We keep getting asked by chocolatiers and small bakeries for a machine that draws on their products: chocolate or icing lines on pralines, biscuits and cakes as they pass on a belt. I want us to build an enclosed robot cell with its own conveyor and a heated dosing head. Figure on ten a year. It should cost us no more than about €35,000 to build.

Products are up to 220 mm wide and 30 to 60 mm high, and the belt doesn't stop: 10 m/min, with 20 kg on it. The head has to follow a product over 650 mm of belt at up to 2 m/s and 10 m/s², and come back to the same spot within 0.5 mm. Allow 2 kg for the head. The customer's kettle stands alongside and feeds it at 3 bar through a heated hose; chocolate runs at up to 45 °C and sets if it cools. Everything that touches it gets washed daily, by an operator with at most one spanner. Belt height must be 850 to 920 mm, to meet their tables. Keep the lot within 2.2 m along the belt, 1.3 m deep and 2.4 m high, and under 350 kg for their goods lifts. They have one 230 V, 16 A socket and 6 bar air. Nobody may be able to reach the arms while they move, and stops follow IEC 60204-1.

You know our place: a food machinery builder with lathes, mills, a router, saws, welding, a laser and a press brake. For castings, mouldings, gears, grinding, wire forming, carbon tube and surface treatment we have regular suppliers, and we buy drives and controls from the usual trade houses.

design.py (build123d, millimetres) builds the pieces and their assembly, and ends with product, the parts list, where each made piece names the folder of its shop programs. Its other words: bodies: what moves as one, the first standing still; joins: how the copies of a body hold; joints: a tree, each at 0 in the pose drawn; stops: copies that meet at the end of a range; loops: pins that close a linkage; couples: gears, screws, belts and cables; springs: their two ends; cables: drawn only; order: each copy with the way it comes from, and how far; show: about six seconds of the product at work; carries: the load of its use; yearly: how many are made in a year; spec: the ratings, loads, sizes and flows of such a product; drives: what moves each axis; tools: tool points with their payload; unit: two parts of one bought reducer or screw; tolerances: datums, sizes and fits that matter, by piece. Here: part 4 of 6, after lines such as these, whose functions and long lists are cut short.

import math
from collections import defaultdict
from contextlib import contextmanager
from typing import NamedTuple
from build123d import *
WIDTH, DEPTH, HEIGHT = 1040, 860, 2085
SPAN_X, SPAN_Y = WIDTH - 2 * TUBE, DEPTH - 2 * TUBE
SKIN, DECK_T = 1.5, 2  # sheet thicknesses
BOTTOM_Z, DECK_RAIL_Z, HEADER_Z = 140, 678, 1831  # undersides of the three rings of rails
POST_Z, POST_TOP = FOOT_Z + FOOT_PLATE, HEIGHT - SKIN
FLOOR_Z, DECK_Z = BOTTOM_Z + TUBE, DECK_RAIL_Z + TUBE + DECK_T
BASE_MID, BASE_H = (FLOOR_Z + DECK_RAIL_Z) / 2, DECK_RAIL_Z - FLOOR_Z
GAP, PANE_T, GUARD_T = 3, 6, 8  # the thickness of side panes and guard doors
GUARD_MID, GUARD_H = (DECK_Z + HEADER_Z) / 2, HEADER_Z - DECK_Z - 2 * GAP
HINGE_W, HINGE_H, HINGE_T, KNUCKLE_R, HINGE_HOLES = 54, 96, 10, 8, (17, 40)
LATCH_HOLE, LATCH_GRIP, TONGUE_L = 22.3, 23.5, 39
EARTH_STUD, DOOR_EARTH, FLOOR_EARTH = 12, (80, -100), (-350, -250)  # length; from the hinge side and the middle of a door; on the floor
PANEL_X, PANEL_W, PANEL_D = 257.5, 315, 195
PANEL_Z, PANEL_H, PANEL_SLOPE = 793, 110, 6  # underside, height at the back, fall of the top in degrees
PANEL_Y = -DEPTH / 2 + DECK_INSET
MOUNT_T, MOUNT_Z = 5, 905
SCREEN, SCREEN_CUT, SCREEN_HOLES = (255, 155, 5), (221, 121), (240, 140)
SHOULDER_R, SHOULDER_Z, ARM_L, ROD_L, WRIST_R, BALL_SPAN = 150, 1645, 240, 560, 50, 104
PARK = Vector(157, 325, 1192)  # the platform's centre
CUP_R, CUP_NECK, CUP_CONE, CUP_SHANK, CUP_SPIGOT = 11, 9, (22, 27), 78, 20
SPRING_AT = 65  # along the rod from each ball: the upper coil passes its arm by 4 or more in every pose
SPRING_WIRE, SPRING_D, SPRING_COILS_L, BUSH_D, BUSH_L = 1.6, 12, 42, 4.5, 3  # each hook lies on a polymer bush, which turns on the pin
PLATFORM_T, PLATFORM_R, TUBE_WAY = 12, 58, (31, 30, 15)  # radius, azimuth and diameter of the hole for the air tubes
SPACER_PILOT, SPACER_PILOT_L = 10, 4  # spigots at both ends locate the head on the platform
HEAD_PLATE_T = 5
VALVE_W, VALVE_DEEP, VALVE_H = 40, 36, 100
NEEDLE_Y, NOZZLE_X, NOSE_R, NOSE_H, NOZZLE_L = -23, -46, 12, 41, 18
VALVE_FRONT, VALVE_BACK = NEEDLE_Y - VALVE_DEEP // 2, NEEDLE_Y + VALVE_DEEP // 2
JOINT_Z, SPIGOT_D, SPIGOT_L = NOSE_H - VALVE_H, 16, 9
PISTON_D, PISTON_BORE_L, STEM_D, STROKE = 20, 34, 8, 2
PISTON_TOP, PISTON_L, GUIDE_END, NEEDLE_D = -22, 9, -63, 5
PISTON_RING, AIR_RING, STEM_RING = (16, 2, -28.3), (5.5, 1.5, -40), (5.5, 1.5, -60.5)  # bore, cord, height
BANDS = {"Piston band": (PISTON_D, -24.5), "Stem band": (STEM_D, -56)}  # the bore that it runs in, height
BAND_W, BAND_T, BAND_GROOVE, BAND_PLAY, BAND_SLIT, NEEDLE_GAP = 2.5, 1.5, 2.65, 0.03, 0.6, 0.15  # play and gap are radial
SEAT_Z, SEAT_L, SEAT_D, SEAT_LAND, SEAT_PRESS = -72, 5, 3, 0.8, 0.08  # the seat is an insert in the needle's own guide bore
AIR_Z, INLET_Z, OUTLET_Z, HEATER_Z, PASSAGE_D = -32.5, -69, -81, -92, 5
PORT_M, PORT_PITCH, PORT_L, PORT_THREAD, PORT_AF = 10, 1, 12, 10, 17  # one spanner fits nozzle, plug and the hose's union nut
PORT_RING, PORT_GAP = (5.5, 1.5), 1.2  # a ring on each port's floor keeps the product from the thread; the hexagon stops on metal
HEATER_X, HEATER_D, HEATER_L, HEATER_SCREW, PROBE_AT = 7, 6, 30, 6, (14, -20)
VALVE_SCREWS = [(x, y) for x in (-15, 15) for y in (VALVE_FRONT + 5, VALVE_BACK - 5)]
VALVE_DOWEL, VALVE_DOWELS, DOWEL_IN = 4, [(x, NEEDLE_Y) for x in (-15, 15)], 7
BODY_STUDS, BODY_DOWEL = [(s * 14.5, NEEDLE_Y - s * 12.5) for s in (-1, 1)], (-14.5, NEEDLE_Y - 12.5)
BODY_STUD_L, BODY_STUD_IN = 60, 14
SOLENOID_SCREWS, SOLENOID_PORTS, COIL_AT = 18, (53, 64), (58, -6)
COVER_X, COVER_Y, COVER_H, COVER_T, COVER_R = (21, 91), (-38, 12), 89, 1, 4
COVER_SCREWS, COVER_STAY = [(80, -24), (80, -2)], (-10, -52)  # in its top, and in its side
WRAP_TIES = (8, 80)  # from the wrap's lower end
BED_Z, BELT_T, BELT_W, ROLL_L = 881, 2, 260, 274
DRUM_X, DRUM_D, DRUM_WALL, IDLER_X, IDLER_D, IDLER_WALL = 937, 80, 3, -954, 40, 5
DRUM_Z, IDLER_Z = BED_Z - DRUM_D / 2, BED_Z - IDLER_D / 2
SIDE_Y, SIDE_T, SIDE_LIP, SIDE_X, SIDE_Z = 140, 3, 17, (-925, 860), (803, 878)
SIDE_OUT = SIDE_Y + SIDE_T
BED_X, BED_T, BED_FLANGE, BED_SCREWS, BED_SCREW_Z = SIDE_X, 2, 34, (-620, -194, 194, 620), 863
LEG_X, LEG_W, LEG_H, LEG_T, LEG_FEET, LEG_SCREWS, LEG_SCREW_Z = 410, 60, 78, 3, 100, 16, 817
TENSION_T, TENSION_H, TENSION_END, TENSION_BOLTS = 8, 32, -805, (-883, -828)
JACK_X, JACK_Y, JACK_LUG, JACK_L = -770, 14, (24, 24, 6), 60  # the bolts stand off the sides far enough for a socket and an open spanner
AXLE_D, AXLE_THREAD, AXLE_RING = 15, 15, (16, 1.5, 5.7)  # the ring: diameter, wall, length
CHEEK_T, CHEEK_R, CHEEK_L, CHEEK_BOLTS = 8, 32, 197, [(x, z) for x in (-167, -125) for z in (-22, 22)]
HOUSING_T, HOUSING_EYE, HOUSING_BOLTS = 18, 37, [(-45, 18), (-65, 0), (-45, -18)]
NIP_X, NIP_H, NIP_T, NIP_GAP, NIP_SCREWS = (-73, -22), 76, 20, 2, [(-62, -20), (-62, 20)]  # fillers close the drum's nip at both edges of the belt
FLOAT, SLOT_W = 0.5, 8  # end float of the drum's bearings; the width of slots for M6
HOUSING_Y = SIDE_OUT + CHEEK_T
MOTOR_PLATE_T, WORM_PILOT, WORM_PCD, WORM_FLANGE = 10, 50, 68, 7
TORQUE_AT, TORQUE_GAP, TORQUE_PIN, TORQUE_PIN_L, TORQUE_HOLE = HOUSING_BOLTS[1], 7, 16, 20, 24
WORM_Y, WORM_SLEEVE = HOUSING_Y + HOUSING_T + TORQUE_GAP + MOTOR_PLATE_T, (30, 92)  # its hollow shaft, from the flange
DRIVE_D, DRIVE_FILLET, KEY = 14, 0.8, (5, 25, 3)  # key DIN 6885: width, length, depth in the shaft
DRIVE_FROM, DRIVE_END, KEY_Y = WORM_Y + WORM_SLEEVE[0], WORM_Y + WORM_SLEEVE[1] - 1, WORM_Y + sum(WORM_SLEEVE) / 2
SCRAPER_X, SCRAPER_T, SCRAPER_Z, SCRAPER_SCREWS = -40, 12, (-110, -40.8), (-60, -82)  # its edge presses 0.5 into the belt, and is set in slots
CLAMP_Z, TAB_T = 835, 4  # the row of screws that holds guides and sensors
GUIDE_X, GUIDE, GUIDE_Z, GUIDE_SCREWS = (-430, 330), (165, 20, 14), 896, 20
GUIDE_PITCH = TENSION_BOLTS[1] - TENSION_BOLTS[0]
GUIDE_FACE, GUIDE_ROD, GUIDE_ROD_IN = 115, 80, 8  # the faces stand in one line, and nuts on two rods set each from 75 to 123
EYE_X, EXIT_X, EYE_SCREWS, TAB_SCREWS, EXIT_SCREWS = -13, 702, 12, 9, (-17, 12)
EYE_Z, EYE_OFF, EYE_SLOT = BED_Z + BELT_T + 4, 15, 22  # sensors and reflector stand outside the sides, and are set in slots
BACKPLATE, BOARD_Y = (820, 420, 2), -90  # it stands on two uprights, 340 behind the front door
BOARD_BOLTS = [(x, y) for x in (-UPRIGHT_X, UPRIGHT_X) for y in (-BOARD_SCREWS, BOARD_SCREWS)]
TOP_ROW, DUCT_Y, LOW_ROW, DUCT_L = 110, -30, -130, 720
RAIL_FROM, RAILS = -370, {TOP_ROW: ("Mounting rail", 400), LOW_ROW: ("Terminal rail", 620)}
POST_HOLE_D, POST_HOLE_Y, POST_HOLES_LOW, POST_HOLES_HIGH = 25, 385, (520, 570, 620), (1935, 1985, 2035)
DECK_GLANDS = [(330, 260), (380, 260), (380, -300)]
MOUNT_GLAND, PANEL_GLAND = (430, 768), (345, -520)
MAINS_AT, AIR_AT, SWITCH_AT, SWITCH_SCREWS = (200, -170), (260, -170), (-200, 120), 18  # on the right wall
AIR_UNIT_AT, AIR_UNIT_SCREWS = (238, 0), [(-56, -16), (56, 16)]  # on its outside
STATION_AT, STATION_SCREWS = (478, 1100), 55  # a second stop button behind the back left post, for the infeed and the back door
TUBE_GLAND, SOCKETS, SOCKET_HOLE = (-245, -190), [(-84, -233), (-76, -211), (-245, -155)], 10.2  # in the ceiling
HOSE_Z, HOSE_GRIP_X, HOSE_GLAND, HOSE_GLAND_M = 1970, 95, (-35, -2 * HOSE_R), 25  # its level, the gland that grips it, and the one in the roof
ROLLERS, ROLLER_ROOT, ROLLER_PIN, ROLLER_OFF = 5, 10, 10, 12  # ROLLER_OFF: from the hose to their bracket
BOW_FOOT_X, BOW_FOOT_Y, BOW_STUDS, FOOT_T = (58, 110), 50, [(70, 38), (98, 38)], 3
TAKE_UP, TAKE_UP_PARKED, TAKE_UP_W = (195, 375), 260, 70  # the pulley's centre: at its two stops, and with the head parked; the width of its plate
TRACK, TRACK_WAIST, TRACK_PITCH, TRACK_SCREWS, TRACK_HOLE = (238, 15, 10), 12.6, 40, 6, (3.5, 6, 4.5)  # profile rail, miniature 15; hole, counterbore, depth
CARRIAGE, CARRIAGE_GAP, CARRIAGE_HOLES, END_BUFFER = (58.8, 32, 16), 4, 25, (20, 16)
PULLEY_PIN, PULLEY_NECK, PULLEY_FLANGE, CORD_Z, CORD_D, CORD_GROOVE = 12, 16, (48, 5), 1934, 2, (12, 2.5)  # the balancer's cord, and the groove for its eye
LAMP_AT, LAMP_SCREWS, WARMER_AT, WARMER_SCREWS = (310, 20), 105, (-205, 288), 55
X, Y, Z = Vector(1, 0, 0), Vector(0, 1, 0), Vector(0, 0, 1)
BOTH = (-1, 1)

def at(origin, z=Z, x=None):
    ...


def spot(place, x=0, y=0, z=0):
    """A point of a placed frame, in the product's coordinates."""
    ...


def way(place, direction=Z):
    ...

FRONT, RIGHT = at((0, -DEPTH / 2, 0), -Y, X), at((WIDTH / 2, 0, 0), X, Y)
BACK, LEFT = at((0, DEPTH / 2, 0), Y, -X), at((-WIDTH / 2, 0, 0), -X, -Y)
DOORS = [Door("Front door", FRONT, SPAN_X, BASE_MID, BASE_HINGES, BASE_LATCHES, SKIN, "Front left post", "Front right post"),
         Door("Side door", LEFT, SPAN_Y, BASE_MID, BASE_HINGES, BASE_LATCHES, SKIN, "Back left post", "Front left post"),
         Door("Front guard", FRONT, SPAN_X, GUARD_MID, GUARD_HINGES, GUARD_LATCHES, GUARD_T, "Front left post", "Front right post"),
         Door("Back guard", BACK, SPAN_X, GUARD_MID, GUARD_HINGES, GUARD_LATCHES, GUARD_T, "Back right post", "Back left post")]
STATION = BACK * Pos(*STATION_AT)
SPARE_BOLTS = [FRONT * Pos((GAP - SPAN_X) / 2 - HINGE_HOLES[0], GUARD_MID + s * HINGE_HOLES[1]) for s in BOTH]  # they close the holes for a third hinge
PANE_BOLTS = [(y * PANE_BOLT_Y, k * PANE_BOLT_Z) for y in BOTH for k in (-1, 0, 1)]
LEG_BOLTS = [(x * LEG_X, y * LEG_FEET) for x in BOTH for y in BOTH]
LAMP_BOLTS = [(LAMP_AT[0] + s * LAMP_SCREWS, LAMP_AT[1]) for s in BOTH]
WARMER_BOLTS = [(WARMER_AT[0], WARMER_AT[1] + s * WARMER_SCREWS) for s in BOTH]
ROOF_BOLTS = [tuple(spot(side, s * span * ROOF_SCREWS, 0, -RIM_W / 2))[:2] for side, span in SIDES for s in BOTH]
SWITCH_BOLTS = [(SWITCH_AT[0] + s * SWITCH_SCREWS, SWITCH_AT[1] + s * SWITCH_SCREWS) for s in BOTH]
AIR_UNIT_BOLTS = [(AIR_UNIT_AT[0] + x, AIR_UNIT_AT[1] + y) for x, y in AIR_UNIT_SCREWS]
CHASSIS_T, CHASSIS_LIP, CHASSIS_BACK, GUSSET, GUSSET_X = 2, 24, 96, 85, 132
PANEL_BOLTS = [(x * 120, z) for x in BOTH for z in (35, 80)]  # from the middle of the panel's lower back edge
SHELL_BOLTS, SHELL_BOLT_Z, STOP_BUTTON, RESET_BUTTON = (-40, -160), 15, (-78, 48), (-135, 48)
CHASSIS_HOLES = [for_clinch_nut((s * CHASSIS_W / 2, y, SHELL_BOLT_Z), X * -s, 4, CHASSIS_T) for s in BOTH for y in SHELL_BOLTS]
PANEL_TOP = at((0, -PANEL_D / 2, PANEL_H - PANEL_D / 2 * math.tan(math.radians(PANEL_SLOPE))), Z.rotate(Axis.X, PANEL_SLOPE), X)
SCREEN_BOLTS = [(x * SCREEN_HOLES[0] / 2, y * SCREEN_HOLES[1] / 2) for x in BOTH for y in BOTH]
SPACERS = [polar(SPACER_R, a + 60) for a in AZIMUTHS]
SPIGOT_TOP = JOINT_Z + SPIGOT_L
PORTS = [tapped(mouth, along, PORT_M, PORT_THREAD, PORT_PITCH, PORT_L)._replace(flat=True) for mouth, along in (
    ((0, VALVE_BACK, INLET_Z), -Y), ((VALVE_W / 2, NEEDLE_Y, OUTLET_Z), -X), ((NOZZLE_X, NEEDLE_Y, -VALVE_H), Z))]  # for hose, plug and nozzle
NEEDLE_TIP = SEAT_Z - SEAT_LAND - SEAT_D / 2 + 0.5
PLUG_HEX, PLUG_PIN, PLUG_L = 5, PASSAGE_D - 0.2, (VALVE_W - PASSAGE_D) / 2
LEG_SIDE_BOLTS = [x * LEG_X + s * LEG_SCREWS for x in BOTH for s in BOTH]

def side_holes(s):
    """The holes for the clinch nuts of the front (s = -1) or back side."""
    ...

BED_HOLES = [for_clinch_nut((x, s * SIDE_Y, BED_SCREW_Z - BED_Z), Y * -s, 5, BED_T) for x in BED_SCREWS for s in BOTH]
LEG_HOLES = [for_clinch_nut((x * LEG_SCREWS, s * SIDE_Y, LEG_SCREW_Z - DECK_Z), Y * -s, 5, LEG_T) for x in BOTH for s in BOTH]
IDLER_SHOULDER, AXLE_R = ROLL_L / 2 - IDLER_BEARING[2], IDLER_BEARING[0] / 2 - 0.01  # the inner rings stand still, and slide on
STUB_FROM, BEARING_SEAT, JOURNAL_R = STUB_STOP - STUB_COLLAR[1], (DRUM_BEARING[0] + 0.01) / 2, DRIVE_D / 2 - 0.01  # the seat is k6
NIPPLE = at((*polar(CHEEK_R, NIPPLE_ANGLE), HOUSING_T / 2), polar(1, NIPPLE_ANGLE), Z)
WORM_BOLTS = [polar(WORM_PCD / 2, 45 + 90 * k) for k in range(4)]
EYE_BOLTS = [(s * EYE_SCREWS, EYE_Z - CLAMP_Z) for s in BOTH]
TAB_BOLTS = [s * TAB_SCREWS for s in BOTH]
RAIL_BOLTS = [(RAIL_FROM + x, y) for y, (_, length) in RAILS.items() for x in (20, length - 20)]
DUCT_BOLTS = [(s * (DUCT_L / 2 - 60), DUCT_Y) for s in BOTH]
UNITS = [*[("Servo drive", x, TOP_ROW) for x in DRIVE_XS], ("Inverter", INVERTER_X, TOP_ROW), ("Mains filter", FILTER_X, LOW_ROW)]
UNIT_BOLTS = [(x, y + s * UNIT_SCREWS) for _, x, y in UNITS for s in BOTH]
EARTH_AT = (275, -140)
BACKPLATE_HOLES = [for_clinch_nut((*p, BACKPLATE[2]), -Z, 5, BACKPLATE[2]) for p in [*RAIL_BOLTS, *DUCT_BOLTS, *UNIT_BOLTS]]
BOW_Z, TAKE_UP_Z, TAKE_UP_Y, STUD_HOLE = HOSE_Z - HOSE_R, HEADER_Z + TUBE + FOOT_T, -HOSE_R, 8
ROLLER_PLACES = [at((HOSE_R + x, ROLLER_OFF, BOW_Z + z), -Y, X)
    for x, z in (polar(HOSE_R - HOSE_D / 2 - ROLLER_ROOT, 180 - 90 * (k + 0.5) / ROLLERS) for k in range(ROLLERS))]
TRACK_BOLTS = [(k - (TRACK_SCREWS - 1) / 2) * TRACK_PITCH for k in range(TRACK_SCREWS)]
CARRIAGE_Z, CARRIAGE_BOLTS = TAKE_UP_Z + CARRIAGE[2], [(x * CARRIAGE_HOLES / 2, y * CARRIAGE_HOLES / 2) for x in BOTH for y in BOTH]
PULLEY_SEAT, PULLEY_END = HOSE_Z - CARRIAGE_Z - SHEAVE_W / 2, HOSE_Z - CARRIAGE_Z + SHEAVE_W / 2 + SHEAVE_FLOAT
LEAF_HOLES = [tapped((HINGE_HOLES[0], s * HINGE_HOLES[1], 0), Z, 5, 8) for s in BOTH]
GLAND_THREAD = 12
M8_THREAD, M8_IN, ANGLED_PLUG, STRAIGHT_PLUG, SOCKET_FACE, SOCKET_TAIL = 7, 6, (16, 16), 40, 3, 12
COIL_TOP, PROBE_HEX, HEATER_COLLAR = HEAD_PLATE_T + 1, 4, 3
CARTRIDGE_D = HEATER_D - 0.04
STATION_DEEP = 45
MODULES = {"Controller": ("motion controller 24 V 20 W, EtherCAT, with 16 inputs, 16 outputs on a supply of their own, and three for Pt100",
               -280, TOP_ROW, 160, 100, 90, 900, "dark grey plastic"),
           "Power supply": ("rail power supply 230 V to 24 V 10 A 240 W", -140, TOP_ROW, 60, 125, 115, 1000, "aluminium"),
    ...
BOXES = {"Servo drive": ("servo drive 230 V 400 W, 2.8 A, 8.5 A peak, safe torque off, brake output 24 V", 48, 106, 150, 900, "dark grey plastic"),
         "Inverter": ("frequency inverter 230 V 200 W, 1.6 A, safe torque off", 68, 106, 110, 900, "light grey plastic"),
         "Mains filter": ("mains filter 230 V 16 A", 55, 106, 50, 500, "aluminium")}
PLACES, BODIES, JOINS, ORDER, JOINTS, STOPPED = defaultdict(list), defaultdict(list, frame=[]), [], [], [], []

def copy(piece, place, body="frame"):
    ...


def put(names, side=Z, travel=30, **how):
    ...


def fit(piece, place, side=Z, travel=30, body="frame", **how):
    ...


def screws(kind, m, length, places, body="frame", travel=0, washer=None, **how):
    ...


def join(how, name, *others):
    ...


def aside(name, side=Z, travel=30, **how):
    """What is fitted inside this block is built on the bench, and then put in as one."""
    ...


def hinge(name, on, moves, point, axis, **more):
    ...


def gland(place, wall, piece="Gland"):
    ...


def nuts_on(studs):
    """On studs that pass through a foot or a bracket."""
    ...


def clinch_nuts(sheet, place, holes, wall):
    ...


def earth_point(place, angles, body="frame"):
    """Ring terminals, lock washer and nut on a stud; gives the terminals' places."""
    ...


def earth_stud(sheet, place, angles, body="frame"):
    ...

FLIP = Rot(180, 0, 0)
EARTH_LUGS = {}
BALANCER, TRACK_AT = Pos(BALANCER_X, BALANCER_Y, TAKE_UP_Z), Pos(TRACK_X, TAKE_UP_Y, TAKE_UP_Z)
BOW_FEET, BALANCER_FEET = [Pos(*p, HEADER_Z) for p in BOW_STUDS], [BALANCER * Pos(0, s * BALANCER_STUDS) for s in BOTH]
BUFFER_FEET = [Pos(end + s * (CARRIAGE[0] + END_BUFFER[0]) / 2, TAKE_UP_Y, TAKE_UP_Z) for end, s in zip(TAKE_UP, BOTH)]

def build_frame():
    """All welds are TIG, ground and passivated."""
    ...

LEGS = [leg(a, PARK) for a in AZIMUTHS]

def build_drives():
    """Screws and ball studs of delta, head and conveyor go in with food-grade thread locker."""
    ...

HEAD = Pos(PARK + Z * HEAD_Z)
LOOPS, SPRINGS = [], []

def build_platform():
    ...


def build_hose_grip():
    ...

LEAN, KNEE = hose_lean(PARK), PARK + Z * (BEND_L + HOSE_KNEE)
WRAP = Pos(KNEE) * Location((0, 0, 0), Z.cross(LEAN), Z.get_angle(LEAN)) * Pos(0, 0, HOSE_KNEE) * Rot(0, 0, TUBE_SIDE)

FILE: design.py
def build_hose_wrap():
    """The wrap and its ties sit on the hose, and lean with it about its knee."""
    wrap = fit("Spiral wrap", WRAP, body="hose", in_place="wound")
    join("tie", wrap, *put([copy("Cable tie", WRAP * Pos(0, 0, z), "hose") for z in WRAP_TIES], in_place="tied"))
    JOINTS.append({"name": "hose", "type": "ball", "on": "platform", "moves": "hose", "at": list(KNEE), "axis": list(X), "slack": True})


def build_rods():
    for k, l in enumerate(LEGS):
        axis, along = way(l.drive), (l.wrist - l.elbow).normalized()
        across, ends = (axis - along * axis.dot(along)).normalized(), (SPRING_AT, ROD_L - SPRING_AT)
        for n, s in zip((2 * k + 1, 2 * k + 2), BOTH):
            body, top = f"rod {n}", l.elbow + axis * (s * BALL_SPAN / 2)
            place = at(top, along, across * -s)
            cups = (place, place * Pos(0, 0, ROD_L) * FLIP)
            with aside(body, across * s, 20):
                tube = fit("Rod tube", place * Pos(0, 0, CUP_SHANK), body=body)
                for cup in cups:
                    name = fit("Cup", cup, -way(cup), CUP_SPIGOT + 5, body)
                    join("glue", tube, name)
                    join("press", name, fit("Liner", cup * at((0, 0, 0), X, Z), across * -s, 10, body))
            if s < 0:
                for z in ends:
                    first = top + along * z
                    hooks = at(first, axis, along - axis * along.dot(axis))
                    with aside(f"spring {len(SPRINGS) + 1}", path=[list(across * 12), list(along.cross(across) * 100)]):
                        spring = fit("Rod spring", hooks, body=body)
                        put([copy("Spring bush", hooks * at((0, -BUSH_L / 2, end), Y), owner) for end, owner in ((0, body), (BALL_SPAN, f"rod {n + 1}"))],
                            way(hooks, Y), 5)
                    SPRINGS.append({"copy": spring, "from": [body, list(first)], "to": [f"rod {n + 1}", list(first + axis * BALL_SPAN)]})
            for cup, name in zip(cups, (f"Cup-{2 * n - 1}", f"Cup-{2 * n}")):
                join("press", name, fit("Dowel 3x12", cup * at((0, -6, SPRING_AT), Y), way(place, Y), 15, body))
            JOINTS.append({"name": f"elbow {n}", "type": "ball", "on": f"arm {k + 1}", "moves": body, "at": list(top), "axis": list(axis)})
            wrist = {"type": "ball", "at": list(top + along * ROD_L), "axis": list(axis)}
            if n == 1:
                JOINTS.append({"name": "wrist", "on": body, "moves": "platform", **wrist})
                with aside("platform", across, 20):
                    build_platform()
                    build_hose_grip()
                    build_head()
            else:
                LOOPS.append({"between": [body, "platform"], **wrist})


HEATER_PLUG = at((-HEATER_X, VALVE_FRONT - HEATER_COLLAR - M8_THREAD + M8_IN, HEATER_Z), -Y, -X)
PROBE_PLUG = at((PROBE_AT[0], VALVE_FRONT - PROBE_HEX - M8_THREAD + M8_IN, PROBE_AT[1]), -Y, -Z)
COIL_PLUG = at((*COIL_AT, COIL_TOP + M8_THREAD - M8_IN), Z, Y)


def build_valve_body():
    on = dict(body="platform")
    body = fit("Valve body", HEAD, **on)
    join("press", body, fit("Seat", HEAD * Pos(0, NEEDLE_Y, SEAT_Z), Z, SPIGOT_TOP - SEAT_Z + SEAT_L + 1, **on))
    for piece, port, across in zip(("Hose tail", "Port plug", "Nozzle"), PORTS, (Z, Z, X)):
        place = HEAD * at(port.at, port.along, across)
        fit("Port seal", place * Pos(0, 0, PORT_L - PORT_GAP / 2), -port.along, PORT_L + 1, **on)
        fit(piece, place, -port.along, PLUG_L + 1, **on)
    for piece, s in zip(("Cartridge heater", "Thermal cut-out"), BOTH):
        fit(piece, HEAD * at((s * HEATER_X, VALVE_FRONT, HEATER_Z), Y), -Y, HEATER_L + 2, **on)
    put([copy("Set screw M4x5", HEAD * at((s * HEATER_X, VALVE_FRONT + HEATER_SCREW, HEATER_Z - CARTRIDGE_D / 2 - 5), -Z), **on) for s in BOTH], -Z, 6)


def build_head():
    on, axis = dict(body="platform"), HEAD * Pos(0, NEEDLE_Y)
    with aside("head", -Z, 60):
        cylinder = fit("Cylinder", HEAD, **on)
        join("press", cylinder, *put([copy("Dowel 4x12", HEAD * Pos(*p, -DOWEL_IN), **on) for p in VALVE_DOWELS], Z, DOWEL_IN + 1))
        join("press", cylinder, fit("Dowel 4x12", HEAD * Pos(*BODY_DOWEL, JOINT_Z + DOWEL_IN) * FLIP, -Z, DOWEL_IN + 1, **on))
        put([copy("Stud M5x60", HEAD * Pos(*p, JOINT_Z + BODY_STUD_IN), **on) for p in BODY_STUDS], -Z, BODY_STUD_IN + 1)
        fit("Cover stay", HEAD * at((VALVE_W / 2, *COVER_STAY), X, Z), X, 10, **on)
        with aside("needle", Z, 5 - NEEDLE_TIP):
            fit("Needle", axis, body="needle")
            fit("Piston seal", axis * Pos(0, 0, PISTON_RING[2]), Z, 30, "needle")
            for ring in (AIR_RING, STEM_RING):
                fit("Stem seal", axis * Pos(0, 0, ring[2]), -Z, 40, "needle")
            for piece, (_, z) in BANDS.items():
                fit(piece, axis * Pos(0, 0, z - BAND_W / 2), body="needle", in_place="opened")
        spring = fit("Valve spring", axis * Pos(0, 0, PISTON_TOP), **on)
        SPRINGS.append({"copy": spring, "from": ["needle", list(spot(axis, 0, 0, PISTON_TOP))], "to": ["platform", list(axis.position)]})
        fit("Probe", HEAD * at((PROBE_AT[0], VALVE_FRONT, PROBE_AT[1]), -Y), -Y, 10, **on)
        fit("Solenoid valve", HEAD, X, **on)
        screws("Cap screw", 3, 12, [HEAD * at((VALVE_W / 2 + 8, NEEDLE_Y, AIR_Z + s * SOLENOID_SCREWS), X) for s in BOTH], **on)
        with aside("head plate", Z, 30):
            fit("Head plate", HEAD, **on)
            for p in SPACERS:
                fit("Spacer", HEAD * Pos(*p, HEAD_PLATE_T - SPACER_PILOT_L), **on)
                screws("Flange bolt", 6, 16, [HEAD * Pos(*p) * FLIP], **on)
        screws("Cap screw", 4, 16, [HEAD * Pos(*p, HEAD_PLATE_T) for p in VALVE_SCREWS], **on)  # they start before the spring bears
        fit("Valve cover", HEAD, X, 75, **on)
        screws("Cap screw", 4, 6, [HEAD * Pos(*p, -COVER_T) * FLIP for p in COVER_SCREWS], **on)
        screws("Button screw", 4, 6, [HEAD * at((COVER_X[1], *COVER_STAY), X)], **on)
        with aside("valve body", -Z, BODY_STUD_L):
            build_valve_body()
        put([copy("Hand nut", HEAD * Pos(*p, -VALVE_H) * FLIP, **on) for p in BODY_STUDS], -Z, 8)
    screws("Button screw", 6, 25, [Pos(PARK) * Pos(*p, PLATFORM_T / 2) for p in SPACERS], **on)
    for place in (HEATER_PLUG, PROBE_PLUG, COIL_PLUG):
        fit("Angled plug", HEAD * place, way(place), M8_THREAD + 1, **on)
    JOINTS.append({"name": "needle", "type": "slide", "on": "platform", "moves": "needle", "at": list(spot(axis, 0, 0, STEM_RING[2])), "axis": list(Z),
        "range": [0, STROKE]})
    STOPPED.extend([{"joint": "needle", "at": 0, "between": ["Needle-1", "Seat-1"]}, {"joint": "needle", "at": STROKE, "between": ["Needle-1", "Head plate-1"]}])


def outside(s, x, z, off=0):
    """On the outer face of the conveyor's front (s = -1) or back side; z points outward and y up."""
    return at((x, s * (SIDE_OUT + off), z), Y * s, X * -s)


def facing_front(x, y, z):
    return at((x, y, z), -Y, X)


def stacked(s, x, z, off, thick):
    """For a flat piece of that thickness, off from the outer face of a side; the same way round on both sides."""
    return facing_front(x, -SIDE_OUT - off if s < 0 else SIDE_OUT + off + thick, z)


WORM = facing_front(DRUM_X, WORM_Y, DRUM_Z)
EYES = [stacked(-1, x, EYE_Z, EYE_OFF, 0) * FLIP for x in (EYE_X, EXIT_X)]
GUIDES = [(sum(TENSION_BOLTS) / 2, TENSION_T, IDLER_Z), *[(x, 0, CLAMP_Z) for x in GUIDE_X]]  # its middle, what lies under its bracket, and its row of bolts

def build_conveyor():
    for p in DECK_GLANDS:
        gland(Pos(*p, DECK_Z), DECK_T)
    gland(facing_front(MOUNT_GLAND[0], PANEL_Y, MOUNT_GLAND[1]), MOUNT_T)
    for s in BOTH:
        place = Pos(s * LEG_X, 0, DECK_Z)
        clinch_nuts(fit("Conveyor leg", place), place, LEG_HOLES, LEG_T)  # legs and their bolts are bedded in food-grade sealant
    screws("Hexagon bolt", 6, 12, [Pos(*p, DECK_Z + LEG_T) for p in LEG_BOLTS], path=[list(Z * 100), list(Y * DEPTH)])  # in from the back, over the legs' sides
    put([copy("Nut M6", Pos(*p, DECK_Z - DECK_T) * FLIP) for p in LEG_BOLTS], -Z, 14)
    drum, idler = at((DRUM_X, 0, DRUM_Z), Y, X), at((IDLER_X, 0, IDLER_Z), Y, X)
    with aside("conveyor", path=[[0, 0, 60], [2 * DRUM_X, 0, 0]]):
        bed = fit("Slider bed", Pos(0, 0, BED_Z))
        clinch_nuts(bed, Pos(0, 0, BED_Z), BED_HOLES, BED_T)
        for s, piece in zip(BOTH, ("Front side", "Back side")):
            with aside(piece.lower(), Y * s):
                side = fit(piece, place := Pos(0, s * SIDE_Y, SIDE_Z[0]))
                clinch_nuts(side, place, side_holes(s), SIDE_T)
                join("weld", side, fit("Jack lug", at((JACK_X, s * SIDE_OUT, IDLER_Z), X, Y * s), Y * s))
            screws("Button screw", 5, 8, [outside(s, x, BED_SCREW_Z) for x in BED_SCREWS])
        for s in BOTH:
            if s > 0:
                with aside("drum", Y, 50):
                    shell = fit("Drum shell", drum, body="drum")
                    for half, piece in zip((drum * FLIP, drum), ("Drum stub", "Drive stub")):
                        with aside(piece.lower(), way(half), 35):
                            end = fit("Drum end", half * Pos(0, 0, ROLL_L / 2), body="drum")
                            join("press", end, shell, fit(piece, half, -way(half), DRIVE_END - STUB_FROM, "drum"))
            with aside(f"cheek {(s + 3) // 2}", Y * s, 140):
                fit("Drum cheek", stacked(s, DRUM_X, DRUM_Z, 0, CHEEK_T))
                fit("Nip guard", stacked(s, DRUM_X, DRUM_Z, -NIP_T, NIP_T), Y * -s)
                screws("Cap screw", 5, 25, [outside(s, DRUM_X + x, DRUM_Z + z, -NIP_T) * FLIP for x, z in NIP_SCREWS])
            screws("Flange bolt", 6, 16, [outside(s, DRUM_X + x, DRUM_Z + z, CHEEK_T) for x, z in CHEEK_BOLTS])
        for s, stub in zip(BOTH, ("Drum stub-1", "Drive stub-1")):
            seat = at((DRUM_X, s * HOUSING_Y, DRUM_Z), Y * s, X)
            inner, _ = put([copy("Drum bearing inner", seat * Pos(0, 0, FLOAT), "drum"), copy("Drum bearing outer", seat * Pos(0, 0, FLOAT))], Y * s, 130)
            join("press", stub, inner)
            fit("Bearing housing", seat, Y * s, 130)
            screws("Hexagon bolt", 8, 25, [seat * Pos(*p, HOUSING_T) for p in HOUSING_BOLTS if s < 0 or p != TORQUE_AT])
            fit("Grease nipple", seat * NIPPLE, way(seat * NIPPLE), 8)
        pin = fit("Torque pin", seat * Pos(*TORQUE_AT, HOUSING_T), Y)
        screws("Hexagon bolt", 8, 45, [seat * Pos(*TORQUE_AT, HOUSING_T + TORQUE_PIN_L)])
        with aside("idler", -X, 60):
            roller = fit("Idler", idler, body="idler")
            axle = None
            for half in (idler * FLIP, idler):
                seat = half * Pos(0, 0, IDLER_SHOULDER)
                _, outer = put([copy("Idler bearing inner", seat), copy("Idler bearing outer", seat, "idler")], way(half), 20)
                axle = axle or fit("Idler axle", idler, Y, 2 * SIDE_OUT)
                join("press", roller, outer)
                fit("Axle ring", half * Pos(0, 0, SIDE_OUT - AXLE_RING[2]), way(half), 10)
            for s in BOTH:
                with aside(f"tension arm {(s + 3) // 2}", Y * s):
                    arm = fit("Tension arm", at((IDLER_X, s * SIDE_OUT, IDLER_Z), Y * s, X))
                    join("weld", arm, fit("Jack heel", at((TENSION_END, s * SIDE_OUT, IDLER_Z), X, Y * s), X))
                screws("Countersunk screw", 6, 20, [outside(s, IDLER_X, IDLER_Z, TENSION_T)])
        screws("Flange bolt", 6, 16, [outside(-1, x, IDLER_Z, TENSION_T) for x in TENSION_BOLTS])
        for x, off, rows in GUIDES:
            fit("Guide bracket", outside(1, x, CLAMP_Z, off), Y)
            screws("Flange bolt", 6, 20 if off else 12, [outside(1, x + s * GUIDE_PITCH / 2, rows, off + TAB_T) for s in BOTH])
        fit("Belt", Pos(0, 0, 0), in_place="threaded")  # closed by the pin of its joint, so that it is changed with the conveyor standing
        for s in BOTH:
            fit("Nut M6", at((JACK_X + JACK_LUG[2], s * (SIDE_OUT + JACK_Y), IDLER_Z), X, Z), Y * s)
            screws("Hexagon bolt", 6, JACK_L, [at((TENSION_END + JACK_LUG[2] + JACK_L, s * (SIDE_OUT + JACK_Y), IDLER_Z), X, Z)])
        for k, (x, off, _) in enumerate(GUIDES, 1):
            back, rods = GUIDE_FACE + GUIDE[2] - SIDE_OUT, [x + s * GUIDE_SCREWS for s in BOTH]
            with aside(f"guide {k}", -Y, GUIDE_ROD):
                fit("Guide", outside(1, x, GUIDE_Z, back) * FLIP)
                put([copy("Guide rod", outside(1, r, GUIDE_Z, back - GUIDE_ROD_IN + GUIDE_ROD)) for r in rods], Y, GUIDE_ROD_IN + 1)
                put([copy("Nut M6", outside(1, r, GUIDE_Z, off) * FLIP) for r in rods], Y, GUIDE_ROD)
            put([copy("Nut M6", outside(1, r, GUIDE_Z, off + TAB_T)) for r in rods], Y, GUIDE_ROD)
        fit("Scraper", facing_front(DRUM_X + SCRAPER_X, 0, DRUM_Z), -Z, 60)
        for s in BOTH:
            screws("Flange bolt", 6, 20, [outside(s, DRUM_X + SCRAPER_X, DRUM_Z + z, CHEEK_T) for z in SCRAPER_SCREWS])
        for s, places in ((-1, [EXIT_X + x for x in EXIT_SCREWS]), *[(s, [EYE_X + x for x in TAB_BOLTS]) for s in BOTH]):
            put([copy("Eye spacer", outside(s, x, CLAMP_Z)) for x in places], Y * s)
        for eye, piece, x in zip(EYES, ("Eye bracket", "Exit bracket"), (EYE_X, EXIT_X)):
            with aside(piece.lower(), -Y):
                fit(piece, outside(-1, x, CLAMP_Z, EYE_OFF))
                fit("Photocell", eye, Y)
                screws("Button screw", 3, 10, [outside(-1, x, CLAMP_Z, EYE_OFF + TAB_T) * Pos(*p) for p in EYE_BOLTS])
        fit("Star knob", outside(-1, EXIT_X + EXIT_SCREWS[1], CLAMP_Z, EYE_OFF + TAB_T), -Y, 32)
        screws("Button screw", 6, 30, [outside(-1, EXIT_X + EXIT_SCREWS[0], CLAMP_Z, EYE_OFF + TAB_T)])
        bracket = fit("Reflector bracket", outside(1, EYE_X, CLAMP_Z, EYE_OFF), Y)
        join("glue", bracket, fit("Reflector", outside(1, EYE_X, EYE_Z, EYE_OFF) * FLIP, -Y, 10))  # self-adhesive
        for s in BOTH:
            screws("Button screw", 6, 30, [outside(s, EYE_X + x, CLAMP_Z, EYE_OFF + TAB_T) for x in TAB_BOLTS])
    for s in BOTH:
        screws("Button screw", 5, 8, [outside(s, x, LEG_SCREW_Z) for x in LEG_SIDE_BOLTS])
    fit("Key", drum * at((DRIVE_D / 2 - KEY[2], 0, KEY_Y), X, Y), X, 10, "drum")
    with aside("gearmotor", Y, 110):
        plate = fit("Motor plate", WORM)
        join("press", bush := fit("Torque bush", WORM * Pos(*TORQUE_AT) * FLIP, Y, 12), plate)
        put([*[copy(piece, WORM) for piece in ("Worm gearbox", "Belt motor", "Belt encoder")], copy("Worm sleeve", WORM, "drum")], Y, 10)
        for x, z in WORM_BOLTS:
            screws("Hexagon bolt", 6, 16, [WORM * Pos(x, z, -WORM_FLANGE) * FLIP], path=[[0, 17, 0], [0, 0, math.copysign(80, z)]])
    join("press", bush, pin)
    screws("Hexagon bolt", 6, 16, [drum * Pos(0, 0, WORM_Y + WORM_SLEEVE[1])], "drum", washer="End washer")
    hinge("belt", "frame", "drum", drum.position, Y)
    hinge("idler", "frame", "idler", idler.position, Y)


BOARD = facing_front(0, BOARD_Y, BASE_MID)  # the backplate's face
PANEL = Pos(PANEL_X, PANEL_Y, PANEL_Z)
WALL = RIGHT * Pos(0, BASE_MID)
STOP_AT = PANEL * at((PANEL_W / 2, *STOP_BUTTON), X, Y)
RESET_AT = PANEL * at((PANEL_W / 2, *RESET_BUTTON), X, Y)
CONTACTOR_PITCH = 60
EARTH = BOARD * Pos(*EARTH_AT)
AIR_UNIT = WALL * Pos(*AIR_UNIT_AT)


PULLEY_AT = Vector(TAKE_UP_PARKED, TAKE_UP_Y, HOSE_Z)


def build_take_up():
    """The balancer pulls the carriage outward, and the hose draws it in by half of what the head asks."""
    with aside("roller bow", Z, 20):
        fit("Roller bracket", Pos(0, 0, HEADER_Z))
        for n, place in enumerate(ROLLER_PLACES, 1):
            roller, wheel = f"hose roller {n}", place * Pos(0, 0, ROLLER_OFF)
            put([copy("Roller stud", place), copy("Hose roller", wheel, roller)], -Y, EARTH_STUD + 1)
            hinge(roller, "frame", roller, wheel.position, Y)
        nuts_on([place * FLIP for place in ROLLER_PLACES])
    nuts_on(BOW_FEET)
    gland(at((HOSE_GRIP_X, HOSE_GLAND[1], HOSE_Z), -X, Y), FOOT_T, "Hose gland")
    fit("Balancer", BALANCER, path=[list(Z * 20), list(X * -100), list(Z * 250)])
    nuts_on(BALANCER_FEET)
    on, seat = dict(body="take-up"), Pos(TAKE_UP_PARKED, TAKE_UP_Y, CARRIAGE_Z)
    _, carriage = put([copy("Take-up rail", TRACK_AT), copy("Take-up carriage", seat * Pos(0, 0, -CARRIAGE[2]), **on)])
    heads = [TRACK_AT * Pos(x, 0, TRACK[2] - TRACK_HOLE[2]) for x in TRACK_BOLTS]
    screws("Cap screw", 3, 8, heads[3:])
    screws("Cap screw", 3, 8, heads[:3], path=[list(Z * 9)], aside={carriage: list(X * 2 * TRACK_PITCH)})  # the carriage is pushed to the far end
    buffers = put([copy("Take-up buffer", p) for p in BUFFER_FEET], Z, EARTH_STUD + 1)
    fit("Pulley axle", seat, **on)
    screws("Cap screw", 3, 8, [seat * Pos(*p, PULLEY_FLANGE[1]) for p in CARRIAGE_BOLTS], **on)
    fit("Hose pulley", Pos(PULLEY_AT), body="hose pulley")
    screws("Hexagon bolt", 6, 16, [seat * Pos(0, 0, PULLEY_END)], washer="End washer", **on)
    travel = [end - TAKE_UP_PARKED for end in TAKE_UP]
    JOINTS.append({"name": "take-up", "type": "slide", "on": "frame", "moves": "take-up", "at": list(seat.position), "axis": list(X), "range": travel})
    STOPPED.extend({"joint": "take-up", "at": end, "between": [carriage, buffer]} for end, buffer in zip(travel, buffers))
    hinge("hose pulley", "take-up", "hose pulley", PULLEY_AT, Z)


def build_controls():
    with aside("backplate", -Y, DEPTH):
        clinch_nuts(fit("Backplate", place := BOARD * Pos(0, 0, -BACKPLATE[2])), place, BACKPLATE_HOLES, BACKPLATE[2])
        rails = {y: fit(piece, BOARD * Pos(RAIL_FROM, y), -Y) for y, (piece, _) in RAILS.items()}
        screws("Button screw", 5, 8, [BOARD * Pos(*p, 1) for p in RAIL_BOLTS])
        fit("Duct", BOARD * Pos(0, DUCT_Y), -Y)
        screws("Button screw", 5, 8, [BOARD * Pos(*p, 2) for p in DUCT_BOLTS])
        for piece, x, y in UNITS:
            fit(piece, BOARD * Pos(x, y), -Y)
        screws("Button screw", 5, 8, [BOARD * Pos(*p, 3) for p in UNIT_BOLTS])
        fit("Earth stud", EARTH * Pos(0, 0, -BACKPLATE[2]) * FLIP, Y)
        EARTH_LUGS["Backplate"] = earth_point(EARTH, (-30, -90, -150))
        for piece, (_, x, y, w, *_) in sorted(MODULES.items(), key=lambda item: -item[1][1]):
            for more in (CONTACTOR_PITCH, 0) if piece == "Contactor" else (0,):
                join("clamp", fit(piece, BOARD * Pos(x + more, y), -X, x + more + w / 2 - RAIL_FROM + 5), rails[y])
    screws("Button screw", 5, 12, [BOARD * Pos(*p) for p in BOARD_BOLTS])
    fit("Main switch", WALL * Pos(*SWITCH_AT), path=[list(X * -100), list(Y * -DEPTH)])
    fit("Main switch knob", WALL * Pos(*SWITCH_AT), X)
    screws("Button screw", 4, 16, [WALL * Pos(*p, 5) for p in SWITCH_BOLTS])
    fit("Mains inlet", WALL * Pos(*MAINS_AT), X)
    fit("Mains inlet nut", WALL * Pos(*MAINS_AT, -SKIN) * FLIP, -X, GLAND_THREAD)
    gland(WALL * Pos(*AIR_AT), SKIN)
    fit("Air regulator", AIR_UNIT, X)
    screws("Flange bolt", 6, 12, [WALL * Pos(*p, FOOT_T) for p in AIR_UNIT_BOLTS])
    put([copy("Nut M6", WALL * Pos(*p, -SKIN) * FLIP) for p in AIR_UNIT_BOLTS], -X, 14)
    gland(Pos(*TUBE_GLAND, HEADER_Z), SKIN)
    sockets = [Pos(*p, HEADER_Z - SKIN) * FLIP for p in SOCKETS]
    put([copy("Lead socket", place) for place in sockets], -Z, SOCKET_TAIL + 1)
    put([copy("Lead socket nut", place * FLIP * Pos(0, 0, SKIN)) for place in sockets], Z, SOCKET_TAIL)
    put([copy("Lead plug", place * Pos(0, 0, SOCKET_FACE)) for place in sockets], -Z, M8_THREAD + 1)
    build_take_up()
    put([copy("Stop station", STATION), copy("Station button", STATION * Pos(0, 0, STATION_DEEP))], Y)
    screws("Button screw", 5, 12, [STATION * Pos(0, s * STATION_SCREWS, FOOT_T) for s in BOTH])
    for piece, p, bolts in (("Lamp", LAMP_AT, LAMP_BOLTS), ("Cell heater", WARMER_AT, WARMER_BOLTS)):
        fit(piece, Pos(*p, HEADER_Z - SKIN), path=[list(Z * -30), list(Y * DEPTH)])
        screws("Button screw", 5, 8, [Pos(*b, HEADER_Z) for b in bolts])
    with aside("panel chassis", -Y):
        chassis = fit("Panel chassis", PANEL)
        for s in BOTH:
            join("weld", chassis, fit("Panel gusset", PANEL * at((s * GUSSET_X + CHASSIS_T / 2, -CHASSIS_T, CHASSIS_T), -X, -Y)))
        clinch_nuts(chassis, PANEL, CHASSIS_HOLES, CHASSIS_T)
    screws("Cap screw", 5, 8, [PANEL * facing_front(x, -CHASSIS_T, z) for x, z in PANEL_BOLTS])
    gland(Pos(*PANEL_GLAND, PANEL_Z) * FLIP, CHASSIS_T)
    with aside("panel", Z, PANEL_H):
        fit("Panel shell", PANEL)
        join("glue", *put([copy("Screen case", PANEL * PANEL_TOP), copy("Screen glass", PANEL * PANEL_TOP * Pos(0, 0, SCREEN[2] - 1.5))], way(PANEL_TOP), 40))
        screws("Button screw", 4, 5, [PANEL * PANEL_TOP * Pos(*p, -SKIN) * FLIP for p in SCREEN_BOLTS])
        fit("Stop button", STOP_AT, X, 15)
        fit("Stop button nut", STOP_AT * FLIP * Pos(0, 0, SKIN), -X, 15)
        fit("Reset button", RESET_AT, X, 35)
        fit("Reset button nut", RESET_AT * FLIP * Pos(0, 0, SKIN), -X, 35)
        fit("Stop contacts", STOP_AT, -X, 10)
    for s in BOTH:
        screws("Button screw", 4, 6, [PANEL * at((s * PANEL_W / 2, y, SHELL_BOLT_Z), X * s) for y in SHELL_BOLTS])


def build_guards(keepers):
    for side in (LEFT, RIGHT):
        out = way(side)
        fit("Side pane", side * Pos(0, GUARD_MID), path=[list(out * 20), list(Z * 300)])
        screws("Button screw", 5, 16, [side * Pos(x, GUARD_MID + y, PANE_T) for x, y in PANE_BOLTS], washer="Large washer M5")
    for door in DOORS:
        name, out, clear = door.name.lower(), way(door.side), door.thick == GUARD_T
        with aside(name, out, 60):
            leaf = fit(door.name, door.side * Pos(0, door.middle, -GUARD_T * clear), body=name)
            if not clear:
                EARTH_LUGS[door.name] = earth_stud(leaf, door.side * Pos(DOOR_EARTH[0] - door.span / 2, door.middle + DOOR_EARTH[1], -SKIN) * FLIP, (90,), name)
            for place, kind in zip(door.hinge_places(), ("Hinge", "Switch hinge" if clear else "Hinge")):
                leaves = put([copy(kind + " door leaf", place, name), copy(kind + " post leaf", place)], out)
                screws("Button screw", 5, 16 if clear else 8, [place * Pos(*h.at[:2], -door.thick) * FLIP for h in LEAF_HOLES], name,
                    washer="Large washer M5" if clear else None)
            hinge(name, "frame", name, spot(place, 0, 0, HINGE_T), -Z, range=[0, 180], after={f"{name} latch {n}": 90 for n in (1, 2)})
            STOPPED.extend([{"joint": name, "at": 0, "between": [leaf, keepers[door.name][0]]}, {"joint": name, "at": 180, "between": leaves}])
            latches = []
            for n, place in enumerate(door.latch_places(), 1):
                latch, kind = f"{name} latch {n}", "Latch" if clear else "Lock"
                pair = put([copy(kind + " housing", place, name), copy(kind + " spindle", place, latch)], out)
                fit(kind + " nut", place * FLIP * Pos(0, 0, door.thick), -out, 25, name)
                latches.append((kind + " tongue", place * Pos(0, 0, -LATCH_GRIP - 3.1), -out, 6, latch))
                hinge(latch, name, latch, place.position, out if n == 1 else -out, range=[0, 90], holds_by=pair)
        reach = {"front door": {"path": [list(out * -80), list(X * -WIDTH)]},
                 "side door": {"path": [list(out * -250)]}}
        for tongue in latches:
            fit(*tongue, **reach.get(name, {}))
        screws("Cap screw", 5, 16, [place * Pos(-HINGE_HOLES[0], s * HINGE_HOLES[1], HINGE_T - 5.5) for place in door.hinge_places() for s in BOTH])
    screws("Button screw", 5, 10, SPARE_BOLTS)
    with aside("roof"):
        fit("Roof", Pos(0, 0, POST_TOP))
        gland(Pos(*HOSE_GLAND, HEIGHT), SKIN, "Hose gland")
    screws("Button screw", 5, 12, [Pos(*p, HEIGHT) for p in ROOF_BOLTS])


KEEPERS = build_frame()
build_drives()
build_rods()
build_hose_wrap()
build_conveyor()
build_controls()
build_guards(KEEPERS)

# ---------------------------------------------------------------- cables and tubes
CABLES = []


def bends(d, *corners):
    """Straight runs between the corners, which are rounded to more than three diameters."""
    points = [Vector(p) for p in corners]
    ways = [(b - a).normalized() for a, b in zip(points, points[1:])]
    through = [(points[0], ways[0])]
    for p, a, b in zip(points[1:], ways, ways[1:]):
        back = 3.3 * d * math.tan(math.radians(a.get_angle(b)) / 2)
        through += [(p - a * back, a), (p + b * back, b)]
    return [["frame", list(p), list(w)] for p, w in through + [(points[-1], ways[-1])]]


def free(*stations, body="frame", origin=(0, 0, 0)):
    return [[body, list(Vector(origin) + Vector(p)), list(Vector(w).normalized())] for p, w in stations]


def cable(d, finish, *corners, then=()):
    CABLES.append({"d": d, "finish": finish, "through": bends(d, *corners) + list(then)})


def riser(s, hole, y):
    """The corners up a back post (s = 1: the right one), in and out by one of its three pairs of holes."""
    x, low, high = s * (SPAN_X / 2 + 28 + 12 * hole), POST_HOLES_LOW[2 - hole], POST_HOLES_HIGH[hole]
    return [(s * (SPAN_X / 2 - 32), POST_HOLE_Y + y, low), (x, POST_HOLE_Y + y, low), (x, POST_HOLE_Y + y, high), (s * (SPAN_X / 2 - 60), POST_HOLE_Y + y, high)]


def terminal(piece, z, more=0):
    """Where a wire from the duct ends on a unit."""
    x, y, h = (*MODULES[piece][1:3], MODULES[piece][4]) if piece in MODULES else next((x, y, BOXES[piece][2]) for name, x, y in UNITS if name == piece)
    return x + more, y - math.copysign(h / 2, y), z


def wire(finish, lane, a, b):
    cable(3.5, finish, *[spot(BOARD, *p) for p in (a, (a[0], DUCT_Y + lane, a[2]), (b[0], DUCT_Y + lane, b[2]), b)])


LANE_Z = FLOOR_Z + 12  # cables run on the floor, under the backplate


def field(way_number, y):
    """The first corners of a cable that leaves the terminal strip downward, and runs on the floor to y."""
    _, x, row, w, h, *_ = MODULES["Terminals"]
    start = spot(BOARD, x - w / 2 + 12 + 16 * way_number, row - h / 2, 16)
    return [start, (start.X, start.Y, LANE_Z), (start.X, y, LANE_Z)]


def to_riser(start, s, hole, y):
    corners, last = riser(s, hole, y), Vector(start[-1])
    return [*start, (corners[0][0], last.Y, last.Z), (corners[0][0], last.Y, corners[0][2]), *corners]
